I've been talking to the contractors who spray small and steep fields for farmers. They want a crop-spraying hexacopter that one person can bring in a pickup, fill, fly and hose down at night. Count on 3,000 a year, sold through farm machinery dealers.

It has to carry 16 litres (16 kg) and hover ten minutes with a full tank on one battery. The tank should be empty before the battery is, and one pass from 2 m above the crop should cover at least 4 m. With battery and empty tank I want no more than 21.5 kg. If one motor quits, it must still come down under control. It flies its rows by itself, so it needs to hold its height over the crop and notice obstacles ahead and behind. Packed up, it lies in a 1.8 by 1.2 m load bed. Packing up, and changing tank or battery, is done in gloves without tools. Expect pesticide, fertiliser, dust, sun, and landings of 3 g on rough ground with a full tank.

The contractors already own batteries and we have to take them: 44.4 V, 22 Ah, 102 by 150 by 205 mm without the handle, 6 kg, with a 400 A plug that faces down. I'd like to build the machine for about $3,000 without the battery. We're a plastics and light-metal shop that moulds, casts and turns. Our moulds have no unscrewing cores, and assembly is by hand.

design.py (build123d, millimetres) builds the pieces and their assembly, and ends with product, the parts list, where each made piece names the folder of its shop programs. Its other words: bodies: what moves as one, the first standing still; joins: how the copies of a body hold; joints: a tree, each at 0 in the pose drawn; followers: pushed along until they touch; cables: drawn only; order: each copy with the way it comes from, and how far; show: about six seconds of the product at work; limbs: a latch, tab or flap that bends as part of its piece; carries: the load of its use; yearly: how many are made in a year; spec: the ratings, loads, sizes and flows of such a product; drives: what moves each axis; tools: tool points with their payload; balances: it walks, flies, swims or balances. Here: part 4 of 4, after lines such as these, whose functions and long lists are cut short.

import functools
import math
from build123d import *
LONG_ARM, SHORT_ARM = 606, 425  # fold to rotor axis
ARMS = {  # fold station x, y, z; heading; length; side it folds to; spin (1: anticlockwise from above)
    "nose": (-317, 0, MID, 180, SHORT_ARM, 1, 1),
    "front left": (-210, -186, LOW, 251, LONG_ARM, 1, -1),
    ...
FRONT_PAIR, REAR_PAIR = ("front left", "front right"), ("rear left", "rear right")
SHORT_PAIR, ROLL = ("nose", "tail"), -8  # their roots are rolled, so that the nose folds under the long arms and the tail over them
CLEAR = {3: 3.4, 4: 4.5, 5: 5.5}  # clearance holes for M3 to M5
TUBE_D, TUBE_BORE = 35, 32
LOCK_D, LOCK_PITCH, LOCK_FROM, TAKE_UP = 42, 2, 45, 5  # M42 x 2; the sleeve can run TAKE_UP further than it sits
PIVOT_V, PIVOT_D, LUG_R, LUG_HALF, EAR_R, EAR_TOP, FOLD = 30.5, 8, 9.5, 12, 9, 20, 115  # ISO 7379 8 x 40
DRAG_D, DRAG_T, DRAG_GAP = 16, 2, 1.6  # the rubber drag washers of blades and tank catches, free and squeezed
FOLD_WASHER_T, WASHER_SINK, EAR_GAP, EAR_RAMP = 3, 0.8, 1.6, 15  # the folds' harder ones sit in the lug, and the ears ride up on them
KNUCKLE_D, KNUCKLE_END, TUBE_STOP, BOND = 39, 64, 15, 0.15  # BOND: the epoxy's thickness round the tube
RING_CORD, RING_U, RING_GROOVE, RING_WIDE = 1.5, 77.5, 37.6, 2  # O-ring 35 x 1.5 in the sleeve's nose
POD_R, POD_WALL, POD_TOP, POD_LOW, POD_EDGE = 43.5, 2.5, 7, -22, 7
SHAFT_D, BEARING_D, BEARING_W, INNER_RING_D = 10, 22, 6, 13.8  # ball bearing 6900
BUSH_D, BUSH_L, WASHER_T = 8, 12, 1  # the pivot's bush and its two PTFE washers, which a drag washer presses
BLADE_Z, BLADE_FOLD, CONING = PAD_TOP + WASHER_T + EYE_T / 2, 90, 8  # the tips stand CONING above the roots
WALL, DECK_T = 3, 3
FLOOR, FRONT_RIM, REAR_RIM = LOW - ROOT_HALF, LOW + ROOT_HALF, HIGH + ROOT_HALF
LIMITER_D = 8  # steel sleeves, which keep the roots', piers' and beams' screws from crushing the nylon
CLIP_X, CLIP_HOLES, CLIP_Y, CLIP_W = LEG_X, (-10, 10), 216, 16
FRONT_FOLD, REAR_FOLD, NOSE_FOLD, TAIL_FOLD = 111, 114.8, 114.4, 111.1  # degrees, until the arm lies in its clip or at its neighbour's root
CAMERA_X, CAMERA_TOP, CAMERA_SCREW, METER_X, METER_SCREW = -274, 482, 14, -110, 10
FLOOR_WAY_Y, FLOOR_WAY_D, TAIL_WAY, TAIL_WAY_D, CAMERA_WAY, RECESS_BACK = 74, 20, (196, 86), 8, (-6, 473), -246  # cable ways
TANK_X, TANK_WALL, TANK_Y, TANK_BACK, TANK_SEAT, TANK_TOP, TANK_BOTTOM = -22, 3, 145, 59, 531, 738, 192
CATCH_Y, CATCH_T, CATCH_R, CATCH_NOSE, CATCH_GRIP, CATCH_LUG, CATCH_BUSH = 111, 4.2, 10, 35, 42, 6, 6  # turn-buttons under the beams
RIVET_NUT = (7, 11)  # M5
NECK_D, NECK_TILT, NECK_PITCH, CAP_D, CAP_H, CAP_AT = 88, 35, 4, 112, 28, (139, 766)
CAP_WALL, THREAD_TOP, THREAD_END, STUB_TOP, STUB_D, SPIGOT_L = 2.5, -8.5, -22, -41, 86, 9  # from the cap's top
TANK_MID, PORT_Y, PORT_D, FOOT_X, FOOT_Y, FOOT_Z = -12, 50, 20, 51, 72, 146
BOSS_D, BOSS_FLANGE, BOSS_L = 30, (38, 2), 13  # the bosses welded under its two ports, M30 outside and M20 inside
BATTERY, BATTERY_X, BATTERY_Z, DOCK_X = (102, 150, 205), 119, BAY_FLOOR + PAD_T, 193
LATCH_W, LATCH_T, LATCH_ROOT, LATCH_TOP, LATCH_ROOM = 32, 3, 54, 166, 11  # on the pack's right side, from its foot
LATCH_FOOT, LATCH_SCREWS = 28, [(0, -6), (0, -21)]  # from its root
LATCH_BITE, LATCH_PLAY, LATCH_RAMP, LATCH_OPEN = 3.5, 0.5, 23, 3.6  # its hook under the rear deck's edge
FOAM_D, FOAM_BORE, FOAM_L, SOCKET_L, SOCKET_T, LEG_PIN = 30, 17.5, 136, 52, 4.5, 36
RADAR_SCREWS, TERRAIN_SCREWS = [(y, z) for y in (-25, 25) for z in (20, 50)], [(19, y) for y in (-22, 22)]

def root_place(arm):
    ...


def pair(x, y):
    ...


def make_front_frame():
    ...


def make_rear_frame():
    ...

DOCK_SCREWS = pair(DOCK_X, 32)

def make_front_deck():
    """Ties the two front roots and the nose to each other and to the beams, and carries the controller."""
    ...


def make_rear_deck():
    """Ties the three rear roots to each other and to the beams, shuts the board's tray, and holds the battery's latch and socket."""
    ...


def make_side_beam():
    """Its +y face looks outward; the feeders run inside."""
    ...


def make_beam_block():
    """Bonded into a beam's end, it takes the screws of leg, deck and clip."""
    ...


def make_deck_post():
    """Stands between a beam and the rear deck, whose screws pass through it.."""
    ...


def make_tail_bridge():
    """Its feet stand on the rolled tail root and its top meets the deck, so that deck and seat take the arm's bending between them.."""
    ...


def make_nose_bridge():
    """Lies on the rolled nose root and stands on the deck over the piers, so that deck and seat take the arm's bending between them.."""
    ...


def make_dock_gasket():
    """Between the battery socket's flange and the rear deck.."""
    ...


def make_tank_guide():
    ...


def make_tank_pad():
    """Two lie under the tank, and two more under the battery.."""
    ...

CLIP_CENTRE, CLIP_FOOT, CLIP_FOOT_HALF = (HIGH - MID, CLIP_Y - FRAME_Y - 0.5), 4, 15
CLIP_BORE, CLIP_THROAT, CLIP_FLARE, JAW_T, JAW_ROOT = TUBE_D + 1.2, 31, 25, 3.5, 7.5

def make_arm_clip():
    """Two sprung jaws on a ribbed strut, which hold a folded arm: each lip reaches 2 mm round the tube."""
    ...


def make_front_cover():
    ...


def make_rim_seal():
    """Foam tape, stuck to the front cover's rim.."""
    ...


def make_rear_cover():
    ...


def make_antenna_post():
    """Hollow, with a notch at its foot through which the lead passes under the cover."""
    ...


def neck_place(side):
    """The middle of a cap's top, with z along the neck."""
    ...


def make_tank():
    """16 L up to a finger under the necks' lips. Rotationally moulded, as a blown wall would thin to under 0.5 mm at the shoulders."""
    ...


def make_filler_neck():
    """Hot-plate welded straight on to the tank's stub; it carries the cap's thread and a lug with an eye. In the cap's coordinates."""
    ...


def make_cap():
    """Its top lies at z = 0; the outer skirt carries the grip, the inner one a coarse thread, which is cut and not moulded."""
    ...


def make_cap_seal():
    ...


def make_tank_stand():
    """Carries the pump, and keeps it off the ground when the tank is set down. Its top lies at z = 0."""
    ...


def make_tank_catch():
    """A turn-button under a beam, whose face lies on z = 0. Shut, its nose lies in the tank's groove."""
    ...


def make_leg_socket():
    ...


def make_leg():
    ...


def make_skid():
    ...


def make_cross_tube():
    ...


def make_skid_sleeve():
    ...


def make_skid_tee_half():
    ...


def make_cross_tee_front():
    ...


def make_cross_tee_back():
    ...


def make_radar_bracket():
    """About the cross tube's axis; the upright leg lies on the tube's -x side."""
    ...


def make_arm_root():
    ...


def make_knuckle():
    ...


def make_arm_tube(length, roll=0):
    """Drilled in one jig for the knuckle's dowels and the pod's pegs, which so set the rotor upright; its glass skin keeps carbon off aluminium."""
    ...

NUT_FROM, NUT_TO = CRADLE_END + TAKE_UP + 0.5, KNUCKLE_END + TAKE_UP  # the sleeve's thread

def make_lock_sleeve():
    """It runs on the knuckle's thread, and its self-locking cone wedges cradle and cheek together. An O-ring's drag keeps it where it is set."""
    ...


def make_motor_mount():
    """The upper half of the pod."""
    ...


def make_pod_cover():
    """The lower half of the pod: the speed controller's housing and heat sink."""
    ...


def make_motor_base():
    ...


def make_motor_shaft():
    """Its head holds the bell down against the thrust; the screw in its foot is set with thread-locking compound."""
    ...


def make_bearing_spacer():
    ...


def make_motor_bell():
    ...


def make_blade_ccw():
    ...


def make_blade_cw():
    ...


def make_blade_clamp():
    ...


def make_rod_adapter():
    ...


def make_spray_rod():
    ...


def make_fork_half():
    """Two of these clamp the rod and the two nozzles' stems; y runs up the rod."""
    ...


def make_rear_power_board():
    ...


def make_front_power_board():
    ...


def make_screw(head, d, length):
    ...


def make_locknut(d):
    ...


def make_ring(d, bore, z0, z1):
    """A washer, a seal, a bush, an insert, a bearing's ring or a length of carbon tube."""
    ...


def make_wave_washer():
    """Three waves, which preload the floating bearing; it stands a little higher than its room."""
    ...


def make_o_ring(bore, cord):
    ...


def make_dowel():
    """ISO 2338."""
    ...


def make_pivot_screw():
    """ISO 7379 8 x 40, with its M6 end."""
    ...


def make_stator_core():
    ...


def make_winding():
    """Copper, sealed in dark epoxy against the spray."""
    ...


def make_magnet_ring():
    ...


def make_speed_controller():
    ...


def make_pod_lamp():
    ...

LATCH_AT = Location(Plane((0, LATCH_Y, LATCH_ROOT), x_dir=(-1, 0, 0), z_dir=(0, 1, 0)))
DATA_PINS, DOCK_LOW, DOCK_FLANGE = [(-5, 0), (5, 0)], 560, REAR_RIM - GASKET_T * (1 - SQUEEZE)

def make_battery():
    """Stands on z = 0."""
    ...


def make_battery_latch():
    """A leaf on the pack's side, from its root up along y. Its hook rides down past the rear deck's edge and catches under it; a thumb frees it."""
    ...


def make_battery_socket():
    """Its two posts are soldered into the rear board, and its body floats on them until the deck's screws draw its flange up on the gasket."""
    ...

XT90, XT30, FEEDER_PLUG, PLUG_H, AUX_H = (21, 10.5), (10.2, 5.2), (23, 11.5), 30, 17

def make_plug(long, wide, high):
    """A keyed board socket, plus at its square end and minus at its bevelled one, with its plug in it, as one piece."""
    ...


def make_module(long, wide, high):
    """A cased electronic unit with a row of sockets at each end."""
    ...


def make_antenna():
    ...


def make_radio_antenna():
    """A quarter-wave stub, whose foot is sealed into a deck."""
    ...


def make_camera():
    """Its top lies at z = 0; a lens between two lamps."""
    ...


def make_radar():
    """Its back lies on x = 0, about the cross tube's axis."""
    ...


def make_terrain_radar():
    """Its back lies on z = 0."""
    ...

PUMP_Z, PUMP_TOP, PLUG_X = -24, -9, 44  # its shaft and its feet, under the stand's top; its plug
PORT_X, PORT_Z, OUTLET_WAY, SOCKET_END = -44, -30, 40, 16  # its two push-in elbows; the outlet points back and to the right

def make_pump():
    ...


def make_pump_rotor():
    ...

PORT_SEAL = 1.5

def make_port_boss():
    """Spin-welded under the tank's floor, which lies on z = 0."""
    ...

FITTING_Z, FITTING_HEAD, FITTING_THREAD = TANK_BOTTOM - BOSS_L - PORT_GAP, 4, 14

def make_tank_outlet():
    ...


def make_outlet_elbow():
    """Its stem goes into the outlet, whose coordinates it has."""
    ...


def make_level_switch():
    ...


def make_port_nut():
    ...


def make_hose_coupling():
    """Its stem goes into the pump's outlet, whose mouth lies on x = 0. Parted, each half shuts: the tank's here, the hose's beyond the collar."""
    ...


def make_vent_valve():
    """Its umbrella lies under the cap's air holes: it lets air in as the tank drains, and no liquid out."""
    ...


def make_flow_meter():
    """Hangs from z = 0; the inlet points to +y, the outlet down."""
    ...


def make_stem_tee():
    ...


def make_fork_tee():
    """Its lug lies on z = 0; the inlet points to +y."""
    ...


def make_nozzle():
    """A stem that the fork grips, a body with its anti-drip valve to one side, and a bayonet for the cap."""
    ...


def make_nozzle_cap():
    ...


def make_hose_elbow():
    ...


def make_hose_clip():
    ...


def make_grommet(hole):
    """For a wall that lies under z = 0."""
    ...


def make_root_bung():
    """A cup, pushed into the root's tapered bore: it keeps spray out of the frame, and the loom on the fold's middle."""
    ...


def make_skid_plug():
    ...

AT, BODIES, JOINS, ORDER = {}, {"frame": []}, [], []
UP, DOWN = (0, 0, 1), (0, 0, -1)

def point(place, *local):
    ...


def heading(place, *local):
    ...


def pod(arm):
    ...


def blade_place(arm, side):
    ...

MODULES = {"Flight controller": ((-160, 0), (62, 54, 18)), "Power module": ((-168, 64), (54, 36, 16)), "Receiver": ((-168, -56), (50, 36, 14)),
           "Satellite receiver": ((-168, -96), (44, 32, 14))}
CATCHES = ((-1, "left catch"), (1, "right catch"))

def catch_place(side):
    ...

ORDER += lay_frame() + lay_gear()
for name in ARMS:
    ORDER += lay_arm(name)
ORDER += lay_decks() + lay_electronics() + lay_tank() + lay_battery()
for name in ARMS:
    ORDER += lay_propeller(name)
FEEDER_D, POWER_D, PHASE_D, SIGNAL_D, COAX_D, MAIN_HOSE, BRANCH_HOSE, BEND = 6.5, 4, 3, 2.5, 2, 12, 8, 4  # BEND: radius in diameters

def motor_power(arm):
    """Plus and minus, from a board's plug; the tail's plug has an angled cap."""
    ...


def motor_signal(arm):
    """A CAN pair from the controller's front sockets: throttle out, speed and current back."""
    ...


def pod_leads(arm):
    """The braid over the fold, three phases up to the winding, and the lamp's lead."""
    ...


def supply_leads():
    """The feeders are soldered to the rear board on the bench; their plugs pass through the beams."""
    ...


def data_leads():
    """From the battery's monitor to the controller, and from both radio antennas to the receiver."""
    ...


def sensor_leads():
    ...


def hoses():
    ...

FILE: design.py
def cables():
    return [*supply_leads(), *(cable for arm in ARMS for cable in (*motor_power(arm), motor_signal(arm), *pod_leads(arm))), *sensor_leads(),
            *data_leads(), *hoses()]


def copies(piece, shape):
    return [place * shape for place in AT[piece]]


if __name__ == "__main__":
    assembly = Compound(children=[
        *copies("Front frame", make_front_frame()),  # Front frame
        *copies("Rear frame", make_rear_frame()),  # Rear frame
        *copies("Front deck", make_front_deck()),  # Front deck
        *copies("Rear deck", make_rear_deck()),  # Rear deck
        *copies("Side beam", make_side_beam()),  # Side beam
        *copies("Beam block", make_beam_block()),  # Beam block
        *copies("Deck post", make_deck_post()),  # Deck post
        *copies("Tail bridge", make_tail_bridge()),  # Tail bridge
        *copies("Nose bridge", make_nose_bridge()),  # Nose bridge
        *copies("Tank pad", make_tank_pad()),  # Tank pad
        *copies("Dock gasket", make_dock_gasket()),  # Dock gasket
        *copies("Arm clip", make_arm_clip()),  # Arm clip
        *copies("Front cover", make_front_cover()),  # Front cover
        *copies("Rear cover", make_rear_cover()),  # Rear cover
        *copies("Antenna post", make_antenna_post()),  # Antenna post
        *copies("Tank", make_tank()),  # Tank
        *copies("Filler neck", make_filler_neck()),  # Filler neck
        *copies("Cap", make_cap()),  # Cap
        *copies("Cap seal", make_cap_seal()),  # Cap seal
        *copies("Tank stand", make_tank_stand()),  # Tank stand
        *copies("Tank catch", make_tank_catch()),  # Tank catch
        *copies("Battery latch", make_battery_latch()),  # Battery latch
        *copies("Leg socket", make_leg_socket()),  # Leg socket
        *copies("Leg", make_leg()),  # Leg
        *copies("Skid", make_skid()),  # Skid
        *copies("Cross tube", make_cross_tube()),  # Cross tube
        *copies("Skid sleeve", make_skid_sleeve()),  # Skid sleeve
        *copies("Skid tee half", make_skid_tee_half()),  # Skid tee half
        *copies("Cross tee front", make_cross_tee_front()),  # Cross tee front
        *copies("Cross tee back", make_cross_tee_back()),  # Cross tee back
        *copies("Radar bracket", make_radar_bracket()),  # Radar bracket
        *copies("Arm root", make_arm_root()),  # Arm root
        *copies("Knuckle", make_knuckle()),  # Knuckle
        *copies("Lock sleeve", make_lock_sleeve()),  # Lock sleeve
        *copies("Motor mount", make_motor_mount()),  # Motor mount
        *copies("Pod cover", make_pod_cover()),  # Pod cover
        *copies("Motor base", make_motor_base()),  # Motor base
        *copies("Motor shaft", make_motor_shaft()),  # Motor shaft
        *copies("Bearing spacer", make_bearing_spacer()),  # Bearing spacer
        *copies("Motor bell", make_motor_bell()),  # Motor bell
        *copies("Blade CCW", make_blade_ccw()),  # Blade CCW
        *copies("Blade CW", make_blade_cw()),  # Blade CW
        *copies("Blade clamp", make_blade_clamp()),  # Blade clamp
        *copies("Rod adapter", make_rod_adapter()),  # Rod adapter
        *copies("Spray rod", make_spray_rod()),  # Spray rod
        *copies("Fork half", make_fork_half()),  # Fork half
        *copies("Rear power board", make_rear_power_board()),  # Rear power board
        *copies("Front power board", make_front_power_board()),  # Front power board
        *copies("Long arm tube", make_arm_tube(LONG_ARM)),  # Long arm tube
        *copies("Short arm tube", make_arm_tube(SHORT_ARM, ROLL)),  # Short arm tube
        *copies("Stator core", make_stator_core()),  # Stator core
        *copies("Winding", make_winding()),  # Winding
        *copies("Magnet ring", make_magnet_ring()),  # Magnet ring
        *copies("Bearing outer ring", make_ring(BEARING_D, INNER_RING_D + 0.2, 0, BEARING_W)),  # Bearing outer ring
        *copies("Bearing inner ring", make_ring(INNER_RING_D, SHAFT_D, 0, BEARING_W)),  # Bearing inner ring
        *copies("Wave washer", make_wave_washer()),  # Wave washer
        *copies("Speed controller", make_speed_controller()),  # Speed controller
        *copies("Pod lamp", make_pod_lamp()),  # Pod lamp
        *copies("Pivot screw", make_pivot_screw()),  # Pivot screw
        *copies("Drag washer", make_ring(DRAG_D, PIVOT_D + 0.1, 0, DRAG_T)),  # Drag washer
        *copies("Fold washer", make_ring(DRAG_D, PIVOT_D + 0.1, 0, FOLD_WASHER_T)),  # Fold washer
        *copies("Sleeve ring", make_o_ring(TUBE_D, RING_CORD)),  # Sleeve ring
        *copies("Dowel", make_dowel()),  # Dowel
        *copies("Root bung", make_root_bung()),  # Root bung
        *copies("Washer M6", make_ring(12, 6.4, 0, 1.6)),  # Washer M6
        *copies("Blade bush", make_ring(BUSH_D, 5.3, 0, BUSH_L)),  # Blade bush
        *copies("Catch bush", make_ring(BUSH_D, 5.3, 0, CATCH_BUSH)),  # Catch bush
        *copies("Blade washer", make_ring(20, BUSH_D + 0.2, 0, WASHER_T)),  # Blade washer
        *copies("Shaft washer", make_ring(12, 4.3, 0, 1)),  # Shaft washer
        *copies("Large washer M5", make_ring(15, 5.3, 0, 1)),  # Large washer M5
        *copies("Battery", make_battery()),  # Battery
        *copies("Battery socket", make_battery_socket()),  # Battery socket
        *copies("Motor plug", make_plug(*XT90, PLUG_H)),  # Motor plug
        *copies("Pod plug", make_plug(*XT90, PLUG_H)),  # Pod plug
        *copies("Feeder plug", make_plug(*FEEDER_PLUG, PLUG_H)),  # Feeder plug
        *copies("Auxiliary plug", make_plug(*XT30, AUX_H)),  # Auxiliary plug
        *copies("Flight controller", make_module(*MODULES["Flight controller"][1])),  # Flight controller
        *copies("Power module", make_module(*MODULES["Power module"][1])),  # Power module
        *copies("Receiver", make_module(*MODULES["Receiver"][1])),  # Receiver
        *copies("Satellite receiver", make_module(*MODULES["Satellite receiver"][1])),  # Satellite receiver
        *copies("Antenna", make_antenna()),  # Antenna
        *copies("Radio antenna", make_radio_antenna()),  # Radio antenna
        *copies("Camera", make_camera()),  # Camera
        *copies("Radar", make_radar()),  # Radar
        *copies("Terrain radar", make_terrain_radar()),  # Terrain radar
        *copies("Pump", make_pump()),  # Pump
        *copies("Pump rotor", make_pump_rotor()),  # Pump rotor
        *copies("Tank outlet", make_tank_outlet()),  # Tank outlet
        *copies("Outlet elbow", make_outlet_elbow()),  # Outlet elbow
        *copies("Suction pipe", make_ring(MAIN_HOSE, 9, PORT_X + SOCKET_END - 8, 8 - SOCKET_END)),  # Suction pipe
        *copies("Level switch", make_level_switch()),  # Level switch
        *copies("Port nut", make_port_nut()),  # Port nut
        *copies("Port boss", make_port_boss()),  # Port boss
        *copies("Port seal", make_ring(30, PORT_D, 0, PORT_SEAL)),  # Port seal
        *copies("Hose coupling", make_hose_coupling()),  # Hose coupling
        *copies("Vent valve", make_vent_valve()),  # Vent valve
        *copies("Flow meter", make_flow_meter()),  # Flow meter
        *copies("Stem tee", make_stem_tee()),  # Stem tee
        *copies("Fork tee", make_fork_tee()),  # Fork tee
        *copies("Hose elbow", make_hose_elbow()),  # Hose elbow
        *copies("Nozzle", make_nozzle()),  # Nozzle
        *copies("Nozzle cap", make_nozzle_cap()),  # Nozzle cap
        *copies("Hose clip", make_hose_clip()),  # Hose clip
        *copies("Large grommet", make_grommet(FLOOR_WAY_D)),  # Large grommet
        *copies("Small grommet", make_grommet(TAIL_WAY_D)),  # Small grommet
        *copies("Rim seal", make_rim_seal()),  # Rim seal
        *copies("Tank guide", make_tank_guide()),  # Tank guide
        *copies("Skid plug", make_skid_plug()),  # Skid plug
        *copies("Flange screw M5x12", make_screw("flange", 5, 12)),  # Flange screw M5x12
        *copies("Flange screw M5x16", make_screw("flange", 5, 16)),  # Flange screw M5x16
        *copies("Screw M5x12", make_screw("button", 5, 12)),  # Screw M5x12
        *copies("Screw M5x16", make_screw("button", 5, 16)),  # Screw M5x16
        *copies("Screw M5x20", make_screw("button", 5, 20)),  # Screw M5x20
        *copies("Screw M5x60", make_screw("button", 5, 60)),  # Screw M5x60
        *copies("Cap screw M4x16", make_screw("cap", 4, 16)),  # Cap screw M4x16
        *copies("Cap screw M3x10", make_screw("cap", 3, 10)),  # Cap screw M3x10
        *copies("Cap screw M3x5", make_screw("cap", 3, 5)),  # Cap screw M3x5
        *copies("Screw M4x10", make_screw("button", 4, 10)),  # Screw M4x10
        *copies("Screw M4x12", make_screw("button", 4, 12)),  # Screw M4x12
        *copies("Screw M4x14", make_screw("button", 4, 14)),  # Screw M4x14
        *copies("Screw M4x16", make_screw("button", 4, 16)),  # Screw M4x16
        *copies("Screw M4x25", make_screw("button", 4, 25)),  # Screw M4x25
        *copies("Screw M4x30", make_screw("button", 4, 30)),  # Screw M4x30
        *copies("Screw M3x8", make_screw("button", 3, 8)),  # Screw M3x8
        *copies("Screw M3x10", make_screw("button", 3, 10)),  # Screw M3x10
        *copies("Screw M3x25", make_screw("button", 3, 25)),  # Screw M3x25
        *copies("Tapping screw 2.9x9.5", make_screw("tapping", 2.9, 9.5)),  # Tapping screw 2.9x9.5
        *copies("Tapping screw 2.9x13", make_screw("tapping", 2.9, 13)),  # Tapping screw 2.9x13
        *copies("Tapping screw 3.5x13", make_screw("tapping", 3.5, 13)),  # Tapping screw 3.5x13
        *copies("Locknut M3", make_locknut(3)),  # Locknut M3
        *copies("Locknut M4", make_locknut(4)),  # Locknut M4
        *copies("Locknut M6", make_locknut(6)),  # Locknut M6
        *copies("Insert M3", make_ring(4, 3, -5, 0)),  # Insert M3
        *copies("Insert M4", make_ring(5, 4, -6, 0)),  # Insert M4
        *copies("Limiter", make_ring(LIMITER_D, CLEAR[5], 0, WALL)),  # Limiter
        *copies("Long limiter", make_ring(LIMITER_D, CLEAR[5], 0, WALL + SOCKET_T)),  # Long limiter
        *copies("Rivet nut M5", make_ring(RIVET_NUT[0], 5, 0, RIVET_NUT[1])),  # Rivet nut M5
    ])


def made(folder, material, finish, **more):
    return {"folder": folder, "material": material, "finish": finish, **more}


def bought(name, finish=None, grams=None, **more):
    return {"bought": name, **({"finish": finish} if finish else {}), **({"grams": grams} if grams else {}), **more}


def thread(male, d, pitch, start, end):
    return {"male": male, "d": d, "pitch": pitch, "from": list(start), "to": list(end)}


MOTOR = "frameless outrunner motor 8120, 100 rpm/V, 44.4 V 3000 W"
PUMP = "diaphragm pump 5 L/min with brushless motor, driver and waterproof plug 44.4 V 60 W"
PACK = "plug-in lithium battery pack 12S 44.4 V 22 Ah 977 Wh with case, protection board, thermistor, fuse, switch, CAN monitor and 400 A plug"
THRUST = 150  # newtons from one rotor at full throttle, 4400 rpm on a charged pack; loaded hover takes 66 N at 2920 rpm and 2.2 N m
SPIN = 4 * 360
UNLOCKED, CAP_OPEN = 11 * 360, 6 * 360  # degrees; a sleeve leaves its thread after 8 turns and a cap after 3, and the rest is a pull


def fold_of(arm):
    return FRONT_FOLD if arm in FRONT_PAIR else REAR_FOLD if arm in REAR_PAIR else TAIL_FOLD if arm == "tail" else NOSE_FOLD


def joints():
    out = []
    for k, (arm, (x, y, z, way, length, side, spin)) in enumerate(ARMS.items()):
        root, rotor = root_place(arm), f"{arm} rotor"
        # The fold washers keep a folded arm where it is put, with 4 N m or more; the sleeve locks an open one.
        out += [{"name": f"{arm} fold", "type": "hinge", "on": "frame", "moves": f"{arm} arm", "at": point(root, 0, side * PIVOT_V, 0),
                 "axis": heading(root, 0, 0, side), "range": [0, fold_of(arm)],
                 "after": {f"{arm} lock": UNLOCKED, **BEFORE_FOLDING[arm]}, "holds_by": [f"Fold washer-{2 * k + 1}", f"Knuckle-{k + 1}"]},
                {"name": f"{arm} lock", "type": "screw", "on": f"{arm} arm", "moves": f"{arm} sleeve", "at": point(root, 0, 0, 0),
                 "axis": heading(root, 1, 0, 0), "pitch": LOCK_PITCH, "range": [0, UNLOCKED], "comes_out": True,
                 "holds_by": [f"Sleeve ring-{k + 1}", next(copy for copy in BODIES[f"{arm} arm"] if "arm tube" in copy)]},
                {"name": rotor, "type": "hinge", "on": f"{arm} arm", "moves": rotor, "at": point(pod(arm), 0, 0, BLADE_Z), "axis": [0, 0, spin]}]
        for n, way in ((1, -1), (2, 1)):
            body = f"{arm} blade {n}"
            out.append({"name": body, "type": "hinge", "on": rotor, "moves": body, "at": point(blade_place(arm, way), 0, 0, 0), "axis": [0, 0, 1],
                        "range": [-BLADE_FOLD, BLADE_FOLD],
                        "holds_by": [f"Blade washer-{4 * k + 2 + n}", BODIES[body][0]]})
    out += [{"name": body, "type": "screw", "on": "tank", "moves": body, "at": point(neck_place(side), 0, 0, 0),
             "axis": heading(neck_place(side), *UP), "pitch": NECK_PITCH, "range": [0, CAP_OPEN], "comes_out": True}
            for side, body in ((-1, "left cap"), (1, "right cap"))]
    out += [{"name": body, "type": "hinge", "on": "frame", "moves": body, "at": point(catch_place(side), 0, 0, 0), "axis": list(UP), "range": [0, 90],
             "holds_by": [f"Drag washer-{k + 1}", f"Tank catch-{k + 1}"]} for k, (side, body) in enumerate(CATCHES)]
    # Two catches hold the tank down, and a latch the battery. The tank's hose coupling and two plugs are undone before it lifts
    return out + [{"name": "tank lift", "type": "slide", "on": "frame", "moves": "tank", "at": [TANK_MID, 0, TANK_SEAT], "axis": [0, 0, 1],
                   "range": [0, 420], "comes_out": True, "after": {body: 90 for side, body in CATCHES}, "holds_by": "hand"},
                  {"name": "battery lift", "type": "slide", "on": "frame", "moves": "battery", "at": [BATTERY_X, 0, BATTERY_Z], "axis": [0, 0, 1],
                   "range": [0, 220], "comes_out": True, "after": {"battery latch": LATCH_OPEN}, "holds_by": "hand"},
                  {"name": "pump", "type": "hinge", "on": "tank", "moves": "pump rotor", "at": [TANK_MID, 0, TANK_BOTTOM + PUMP_Z],
                   "axis": [1, 0, 0]}]


def jaws():
    """Both jaws of each arm clip spring aside as the tube goes in."""
    cx, cy = CLIP_CENTRE
    back = CLIP_BORE / 2 + JAW_T
    return [{"name": f"jaw {k + 1}{letter}", "of": f"Arm clip-{k + 1}",
             "box": [[x, y, z] for x, y, z in zip(sorted((cx + way * JAW_ROOT, cx + way * (back + 4))), (cy - back + 1, cy + back), (-CLIP_W, CLIP_W))],
             "at": point(place, cx + way * JAW_ROOT, cy - CLIP_BORE / 2 - 0.3, 0), "axis": heading(place, 0, 0, -way), "range": [0, 6]}
            for k, place in enumerate(AT["Arm clip"]) for letter, way in (("a", 1), ("b", -1))]


def latch():
    return {"name": "battery latch", "of": "Battery latch-1", "box": [[-LATCH_W, 0, -1], [LATCH_W, LATCH_TOP, LATCH_W]],
            "at": point(AT["Battery latch"][0], 0, 0, LATCH_T / 2), "axis": [1, 0, 0], "range": [0, LATCH_OPEN]}


def trailing(arm):
    """Both blades laid out beyond the arm's end."""
    return {f"{arm} blade 1": 80, f"{arm} blade 2": -80}


def folded(arm):
    return {f"{arm} lock": UNLOCKED, **trailing(arm), f"{arm} fold": fold_of(arm)}


# The rear diagonal arms fold first, then the tail, the front ones under it, and last the nose; nose and tail fold to the left.
FOLDING = (REAR_PAIR, ("tail",), FRONT_PAIR, ("nose",))
BEFORE_FOLDING = {arm: {**{joint: to for earlier in FOLDING[:k] for other in earlier for joint, to in folded(other).items()}, **trailing(arm)}
                  for k, arms in enumerate(FOLDING) for arm in arms}

product = {
    "name": "Crop-spraying hexacopter",
    "yearly": 3000,
    "pieces": {
        "Front frame": made("front_frame", "PA6-GF30", "#26272a plastic"),
        "Rear frame": made("rear_frame", "PA6-GF30", "#26272a plastic"),
        "Front deck": made("front_deck", "aluminium 5052-H32", "#2a2b2e anodised"),
        "Rear deck": made("rear_deck", "aluminium 5052-H32", "#2a2b2e anodised"),
        "Side beam": made("side_beam", "aluminium 6061-T6", "#2a2b2e anodised"),
        "Beam block": made("beam_block", "aluminium 6061-T6", "aluminium"),
        "Deck post": made("deck_post", "aluminium 6061-T6", "aluminium"),
        "Tail bridge": made("tail_bridge", "aluminium 6061-T6", "aluminium"),
        "Nose bridge": made("nose_bridge", "aluminium 6061-T6", "aluminium"),
        "Tank pad": made("tank_pad", "rubber EPDM", "black rubber"),
        "Dock gasket": made("dock_gasket", "rubber EPDM", "black rubber"),
        "Arm clip": made("arm_clip", "PA6", "#26272a plastic"),
        "Front cover": made("front_cover", "ASA", "#f58a1f plastic"),
        "Rear cover": made("rear_cover", "ASA", "#f58a1f plastic"),
        "Antenna post": made("antenna_post", "PA6-GF30", "#26272a plastic"),
        "Tank": made("tank", "HDPE", "#f2f2f0 plastic"),
        "Filler neck": made("filler_neck", "HDPE", "#26272a plastic",
                            threads=[thread(True, NECK_D, NECK_PITCH, (0, 0, THREAD_TOP), (0, 0, THREAD_END))]),
        "Cap": made("cap", "PP", "#26272a plastic", threads=[thread(False, NECK_D, NECK_PITCH, (0, 0, THREAD_END), (0, 0, THREAD_TOP))]),
        "Cap seal": made("cap_seal", "rubber EPDM", "black rubber"),
        "Tank stand": made("tank_stand", "PP", "#77797c plastic"),
        "Tank catch": made("tank_catch", "PA6-GF30", "#26272a plastic"),
        "Battery latch": made("battery_latch", "PA6-GF30", "#2a2b2e plastic"),
        "Leg socket": made("leg_socket", "PA6-GF30", "#26272a plastic"),
        "Leg": made("leg", "aluminium 7075-T6", "#2a2b2e anodised"),
        "Skid": made("skid", "aluminium 6061-T6", "#2a2b2e anodised"),
        "Cross tube": made("cross_tube", "aluminium 6061-T6", "#2a2b2e anodised"),
        "Skid sleeve": made("skid_sleeve", "foam", "black foam"),
        "Skid tee half": made("skid_tee_half", "PA6-GF30", "#26272a plastic"),
        "Cross tee front": made("cross_tee_front", "PA6-GF30", "#26272a plastic"),
        "Cross tee back": made("cross_tee_back", "PA6-GF30", "#26272a plastic"),
        "Radar bracket": made("radar_bracket", "aluminium 5052-H32", "#2a2b2e anodised"),
        "Arm root": made("arm_root", "aluminium A380", "#26272a paint"),
        "Knuckle": made("knuckle", "aluminium A380", "#26272a paint",
                        threads=[thread(True, LOCK_D, LOCK_PITCH, (KNUCKLE_END, 0, 0), (LOCK_FROM, 0, 0))]),
        "Lock sleeve": made("lock_sleeve", "aluminium 6061-T6", "#2a2b2e anodised",
                            threads=[thread(False, LOCK_D, LOCK_PITCH, (0, 0, NUT_FROM), (0, 0, NUT_TO))]),
        "Motor mount": made("motor_mount", "aluminium A380", "#26272a paint"),
        "Pod cover": made("pod_cover", "aluminium A380", "#26272a paint"),
        "Motor base": made("motor_base", "aluminium 6061-T6", "#2a2b2e anodised"),
        "Motor shaft": made("motor_shaft", "stainless steel 303", "stainless steel"),
        "Bearing spacer": made("bearing_spacer", "stainless steel 303", "stainless steel"),
        "Motor bell": made("motor_bell", "aluminium A380", "#26272a paint"),
        "Blade CCW": made("blade_ccw", "PA6-GF30", "#2e2f32 plastic"),
        "Blade CW": made("blade_cw", "PA6-GF30", "#2e2f32 plastic"),
        "Blade clamp": made("blade_clamp", "aluminium 6061-T6", "#2a2b2e anodised"),
        "Rod adapter": made("rod_adapter", "PA6-GF30", "#26272a plastic"),
        "Spray rod": made("spray_rod", "aluminium 6061-T6", "#2a2b2e anodised"),
        "Fork half": made("fork_half", "PA6-GF30", "#26272a plastic"),
        "Rear power board": made("rear_power_board", "FR4", "green"),
        "Front power board": made("front_power_board", "FR4", "green"),
        "Long arm tube": bought("carbon fibre tube 35 x 32 with a glass skin, cut to 541 and drilled", "#2b2c2e plastic", 132, material="carbon fibre"),
        "Short arm tube": bought("carbon fibre tube 35 x 32 with a glass skin, cut to 360 and drilled", "#2b2c2e plastic", 88, material="carbon fibre"),
        "Stator core": bought(MOTOR, "steel", 270, material="steel"),
        "Winding": bought(MOTOR, "#2a2320 paint", 130, material="copper"),
        "Magnet ring": bought(MOTOR, "#1c1d1f paint", 140, material="steel"),
        "Bearing outer ring": bought("BEARING 6900"),
        "Bearing inner ring": bought("BEARING 6900"),
        "Wave washer": bought("wave spring washer for 22 mm bearings, 18 x 21.7 x 0.25, 1.6 high when free", "steel", 0.2, material="spring steel",
                              flexible=True),
        "Speed controller": bought("potted brushless speed controller 12S 52 V 80 A with CAN, current limit and current report", "black plastic", 85),
        "Pod lamp": bought("LED navigation lamp 5 V 0.5 W", "#27c23a plastic", 3),
        "Pivot screw": bought("shoulder screw ISO 7379 8 x 40", "blackened steel", 23, material="stainless steel",
                              threads=[thread(True, 6, 1, (0, 0, -2 * EAR_TOP), (0, 0, -2 * EAR_TOP - 11))]),
        "Drag washer": bought("rubber washer NBR 70 Shore, 8 x 16 x 2", "black rubber", 0.4, material="rubber NBR"),
        "Fold washer": bought("rubber washer NBR 90 Shore, 8 x 16 x 3", "black rubber", 0.6, material="rubber NBR"),
        "Sleeve ring": bought("ORING 35x1.5", "black rubber", material="rubber EPDM"),
        "Dowel": bought("ISO2338 4x8", "stainless steel", material="stainless steel"),
        "Root bung": bought("slit cup grommet 38 x 10", "black rubber", 4, material="rubber EPDM"),
        "Washer M6": bought("ISO7089 M6", "blackened steel", material="stainless steel"),
        "Blade bush": bought("spacer sleeve 5.3 x 8 x 12", "stainless steel", 2.6, material="stainless steel"),
        "Catch bush": bought("spacer sleeve 5.3 x 8 x 6", "stainless steel", 1.3, material="stainless steel"),
        "Blade washer": bought("PTFE thrust washer 8.2 x 20 x 1", "dark grey plastic", 0.6, material="PTFE"),
        "Shaft washer": bought("large washer ISO 7093 M4", "stainless steel", 0.8, material="stainless steel"),
        "Large washer M5": bought("large washer ISO 7093 M5", "blackened steel", 1.2, material="stainless steel"),
        "Battery": bought(PACK, "#2a2b2e plastic", 5985,
                          threads=[thread(False, 3, 0.5, point(LATCH_AT, *at, 0), point(LATCH_AT, *at, -8)) for at in LATCH_SCREWS]),
        "Battery socket": bought("floating anti-spark battery socket 60 V 400 A with two data pins, for a board", "black plastic", 85,
                                 threads=[thread(False, 3, 0.5, (0, y, REAR_RIM), (0, y, DOCK_FLANGE - 7)) for x, y in DOCK_SCREWS]),
        "Motor plug": bought("XT90 socket and plug 90 A", "#f0b020 plastic", 15),
        "Pod plug": bought("XT90 (2+2) socket and plug 90 A with two signal pins", "#f0b020 plastic", 16),
        "Feeder plug": bought("keyed socket and plug 150 A", "#f0b020 plastic", 22),
        "Auxiliary plug": bought("XT30 socket and plug 30 A", "#f0b020 plastic", 3),
        "Flight controller": bought("flight controller with inertial unit, barometer and CAN ports 5 V 4 W", "#44474c paint", 95),
        "Power module": bought("power module 12S to 5 V and 12 V, 3 A each, with fuse", "#44474c paint", 50),
        "Receiver": bought("radio receiver and video link 2.4 GHz 12 channels 12 V 3 W", "black plastic", 45),
        "Satellite receiver": bought("RTK satellite receiver for two antennas, giving position and heading, CAN 5 V 1.5 W", "#44474c paint", 35),
        "Antenna": bought("helical satellite antenna 5 V", "#26272a plastic", 25),
        "Radio antenna": bought("stub antenna 2.4 GHz with coaxial lead", "black plastic", 4),
        "Camera": bought("pilot camera with two lamps 12 V 5 W", "#26272a plastic", 70),
        "Radar": bought("obstacle radar 24 GHz CAN 12 V 2 W", "#26272a plastic", 110,
                        threads=[thread(False, 3, 0.5, (0, y, z), (-8, y, z)) for y, z in RADAR_SCREWS]),
        "Terrain radar": bought("terrain radar 24 GHz CAN 12 V 2 W", "#26272a plastic", 90,
                                threads=[thread(False, 3, 0.5, (*at, 0), (*at, -8)) for at in TERRAIN_SCREWS]),
        "Pump": bought(PUMP, "#26272a plastic", 280),
        "Pump rotor": bought(PUMP, "#26272a paint", 110),
        "Tank outlet": bought("screw-in outlet M20 with strainer and 12 mm push-in socket", "#26272a plastic", 12, material="PP",
                              threads=[thread(True, PORT_D, 1.5, (0, 0, FITTING_THREAD), (0, 0, 0))]),
        "Outlet elbow": bought("push-in stem elbow 12 mm", "#26272a plastic", 9, material="acetal (POM)"),
        "Suction pipe": bought("polyethylene tube 12 x 9, cut to 28", "clear", 1.3, material="LDPE"),
        "Level switch": bought("screw-in float level switch M20 5 V with waterproof plug", "#26272a plastic", 14, material="PP",
                               threads=[thread(True, PORT_D, 1.5, (0, 0, FITTING_THREAD), (0, 0, 0))]),
        "Port nut": bought("bulkhead nut M30 x 1.5", "#26272a plastic", 3, material="PP", threads=[thread(False, BOSS_D, 1.5, (0, 0, 0), (0, 0, 6))]),

        "Port boss": bought("spin-weld tank boss M30 outside, M20 inside", "#f2f2f0 plastic", 6, material="HDPE",
                            threads=[thread(True, BOSS_D, 1.5, (0, 0, -BOSS_L), (0, 0, -BOSS_FLANGE[1])),
                                     thread(False, PORT_D, 1.5, (0, 0, -BOSS_L), (0, 0, TANK_WALL))]),
        "Port seal": bought("flat seal EPDM 20 x 30 x 1.5", "black rubber", 0.8, material="rubber EPDM"),
        "Hose coupling": bought("quick coupling 12 mm with a shut-off valve in each half", "#26272a plastic", 14, material="acetal (POM)"),
        "Vent valve": bought("umbrella vent valve EPDM", "black rubber", 0.6, material="rubber EPDM"),
        "Flow meter": bought("turbine flow meter 0.2 to 6 L/min 5 V", "#26272a plastic", 55,
                             threads=[thread(False, 3, 0.5, (*at, 0), (*at, -7)) for at in pair(0, METER_SCREW)]),
        "Stem tee": bought("push-in stem tee 8 mm", "#26272a plastic", 8, material="acetal (POM)"),
        "Fork tee": bought("push-in tee 8 mm with lug", "#34309a plastic", 9, material="acetal (POM)"),
        "Hose elbow": bought("push-in stem elbow 8 mm", "#34309a plastic", 5, material="acetal (POM)"),
        "Nozzle": bought("nozzle body with anti-drip valve and filter", "#26272a plastic", 28, material="PP"),
        "Nozzle cap": bought("nozzle cap with flat-fan tip 110-015", "#22b838 plastic", 7, material="acetal (POM)"),
        "Hose clip": bought("hose clip 35 / 8", "#26272a plastic", 3, material="PA6"),
        "Large grommet": bought("grommet 20 x 16 x 3", "black rubber", 1, material="rubber EPDM"),
        "Small grommet": bought("grommet 8 x 4 x 3", "black rubber", 0.3, material="rubber EPDM"),
        "Rim seal": bought("self-adhesive closed-cell EPDM foam tape 2 x 1.5", "black foam", 1, material="foam"),
        "Tank guide": bought("self-adhesive closed-cell foam strip 110 x 16 x 3 with a slip film", "black foam", 0.6, material="foam"),
        "Skid plug": bought("tube end plug 18 x 1.5", "#26272a plastic", 2, material="LDPE"),
        "Flange screw M5x12": bought("flanged button screw ISO 7380-2 M5x12, with locking patch", "blackened steel", 3.2, material="stainless steel",
                                     threads=[thread(True, 5, 0.8, (0, 0, 0), (0, 0, -12))]),
        "Flange screw M5x16": bought("flanged button screw ISO 7380-2 M5x16, with locking patch", "blackened steel", 3.7, material="stainless steel",
                                     threads=[thread(True, 5, 0.8, (0, 0, 0), (0, 0, -16))]),
        "Screw M5x12": bought("ISO7380 M5x12", "blackened steel", material="stainless steel"),
        "Screw M5x16": bought("ISO7380 M5x16", "blackened steel", material="stainless steel"),
        "Screw M5x20": bought("ISO7380 M5x20", "blackened steel", material="stainless steel"),
        "Screw M5x60": bought("ISO7380 M5x60", "blackened steel", material="stainless steel"),
        "Cap screw M4x16": bought("ISO4762 M4x16", "stainless steel", material="stainless steel"),
        "Cap screw M3x10": bought("ISO4762 M3x10", "blackened steel", material="stainless steel"),
        "Cap screw M3x5": bought("ISO4762 M3x5", "blackened steel", material="stainless steel"),
        "Screw M4x10": bought("ISO7380 M4x10", "blackened steel", material="stainless steel"),
        "Screw M4x12": bought("ISO7380 M4x12", "blackened steel", material="stainless steel"),
        "Screw M4x14": bought("ISO7380 M4x14", "blackened steel", material="stainless steel"),
        "Screw M4x16": bought("ISO7380 M4x16", "blackened steel", material="stainless steel"),
        "Screw M4x25": bought("ISO7380 M4x25", "blackened steel", material="stainless steel"),
        "Screw M4x30": bought("ISO7380 M4x30", "blackened steel", material="stainless steel"),
        "Screw M3x8": bought("ISO7380 M3x8", "blackened steel", material="stainless steel"),
        "Screw M3x10": bought("ISO7380 M3x10", "blackened steel", material="stainless steel"),
        "Screw M3x25": bought("ISO7380 M3x25", "blackened steel", material="stainless steel"),
        "Tapping screw 2.9x9.5": bought("TAPPING 2.9x9.5", "blackened steel", material="stainless steel"),
        "Tapping screw 2.9x13": bought("TAPPING 2.9x13", "blackened steel", material="stainless steel"),
        "Tapping screw 3.5x13": bought("TAPPING 3.5x13", "blackened steel", material="stainless steel"),
        "Locknut M3": bought("ISO10511 M3", "blackened steel", material="stainless steel"),
        "Locknut M4": bought("ISO10511 M4", "blackened steel", material="stainless steel"),
        "Locknut M6": bought("ISO7040 M6", "blackened steel", material="stainless steel"),
        "Insert M3": bought("INSERT M3x5"),
        "Insert M4": bought("INSERT M4x6"),
        "Limiter": bought("knurled compression limiter 5.5 x 8 x 3", "stainless steel", 0.6, material="stainless steel"),
        "Long limiter": bought("knurled compression limiter 5.5 x 8 x 7.5", "stainless steel", 1.6, material="stainless steel"),
        "Rivet nut M5": bought("flush rivet nut M5", "stainless steel", 1.6, material="stainless steel",
                               threads=[thread(False, 5, 0.8, (0, 0, 0), (0, 0, RIVET_NUT[1]))]),
    },
    "bodies": BODIES,
    "joins": JOINS,
    "joints": joints(),
    "limbs": [*jaws(), latch()],
    "followers": [{"joint": f"jaw {k + 1}{letter}", "between": [f"jaw {k + 1}{letter}", f"Long arm tube-{held}"], "toward": -1}
                  for k, held in enumerate((2, 3, 1, 4)) for letter in "ab"],
    "drives": [*({"joint": f"{arm} rotor", "by": [f"Stator core-{k + 1}", f"Magnet ring-{k + 1}"], "rated": 2.5, "peak": 6, "speed": 4400 * 6} for k,
                 arm in enumerate(ARMS)),
               {"joint": "pump", "by": ["Pump-1", "Pump rotor-1"], "rated": 0.15, "peak": 0.3, "speed": 3500 * 6}],
    "tools": [{"on": "Tank-1", "at": [TANK_X, 0, 520], "payload_kg": 16}],
    "balances": True,
    # Supply rails
    #   44.4 V, 110 A in hover and 390 A for seconds: battery (fuse, switch, protection and current monitor inside), 400 A plug and socket,
    #     whose posts stand in the rear board; from there one pair of 10 mm2 feeders (131 A at most) through each side beam to a front board's
    #     150 A plug. The three boards are varnished, and stand clear of their trays' drained floors. The front ones carry the peak for good; the
    #     rear one carries six times the motors' rated 27 A for good, and five seconds of the peak warm its narrowest copper by 20 K more.
    #     Then the flight controller cuts the total to 162 A.
    #   5 V and 12 V, 3 A each: power module, from the right front board's fused XT30; the flight controller passes them on to its sensors.
    # Loads
    #   Six motors, 18 A in hover and 65 A at most, where their 80 A speed controllers limit them: three phase leads in the pod; 4 mm2 plus and
    #     minus from a board's XT90 to the pod's, and a CAN pair from the flight controller, through root, fold and tube, in a braid over the
    #     fold. A pod unplugs at its own end. No brakes, no encoders: the drivers sense the rotor.
    #   Six lamps: 5 V from their speed controllers.
    #   Pump: its own driver; 44.4 V from the left front board's fused XT30, and a speed lead from the flight controller.
    #   Battery monitor (CAN: volts, amperes, heat), three radars (CAN, 12 V), flow meter (pulses, 5 V), level switch, satellite receiver
    #     (CAN, 5 V), radio receiver: one lead each to the flight controller.
    #   Two satellite antennas: to the satellite receiver. Camera, and a radio antenna before and behind the tank: to the radio receiver.
    #   Stop: a stick command stops all drivers; the battery's switch cuts the rail.
    "cables": cables(),
    "order": ORDER,
    "carries": [{"on": ["Tank-1"], "newtons": 160}],
    "show": [{"light": True, "seconds": 0.3},
             {"move": {**{f"{arm} rotor": SPIN for arm in ARMS}, "pump": SPIN}, "seconds": 2.6, "steady": True},
             {"move": {joint: to for arm in ARMS for joint, to in folded(arm).items() if "fold" not in joint}, "seconds": 0.6},
             *({"move": {f"{arm} fold": fold_of(arm) for arm in arms}, "seconds": 0.6} for arms in FOLDING),
             {"move": {"nose rotor": SPIN - NOSE_FOLD, "tail rotor": SPIN - TAIL_FOLD, "battery latch": LATCH_OPEN}, "seconds": 0.3},
             {"move": {"battery lift": 200, "left cap": CAP_OPEN}, "seconds": 0.5}],
    "spec": {"grams": 21500,
             "volts": 44.4, "watts": 4900, "run_hours": 0.17,  # in hover with a full tank
             "flows": [{"of": "water", "bar": 3, "in": [TANK_MID, -PORT_Y, TANK_BOTTOM], "out": point(AT["Nozzle cap"][0], 0, 0, -76), "bore": 4}],
             "loads": [{"on": f"Motor mount-{k + 1}", "newtons": THRUST, "way": list(UP), "at": point(pod(arm), 0, 0, POD_TOP)} for k,
                       arm in enumerate(ARMS) if arm in ("nose", "front left")]},
}
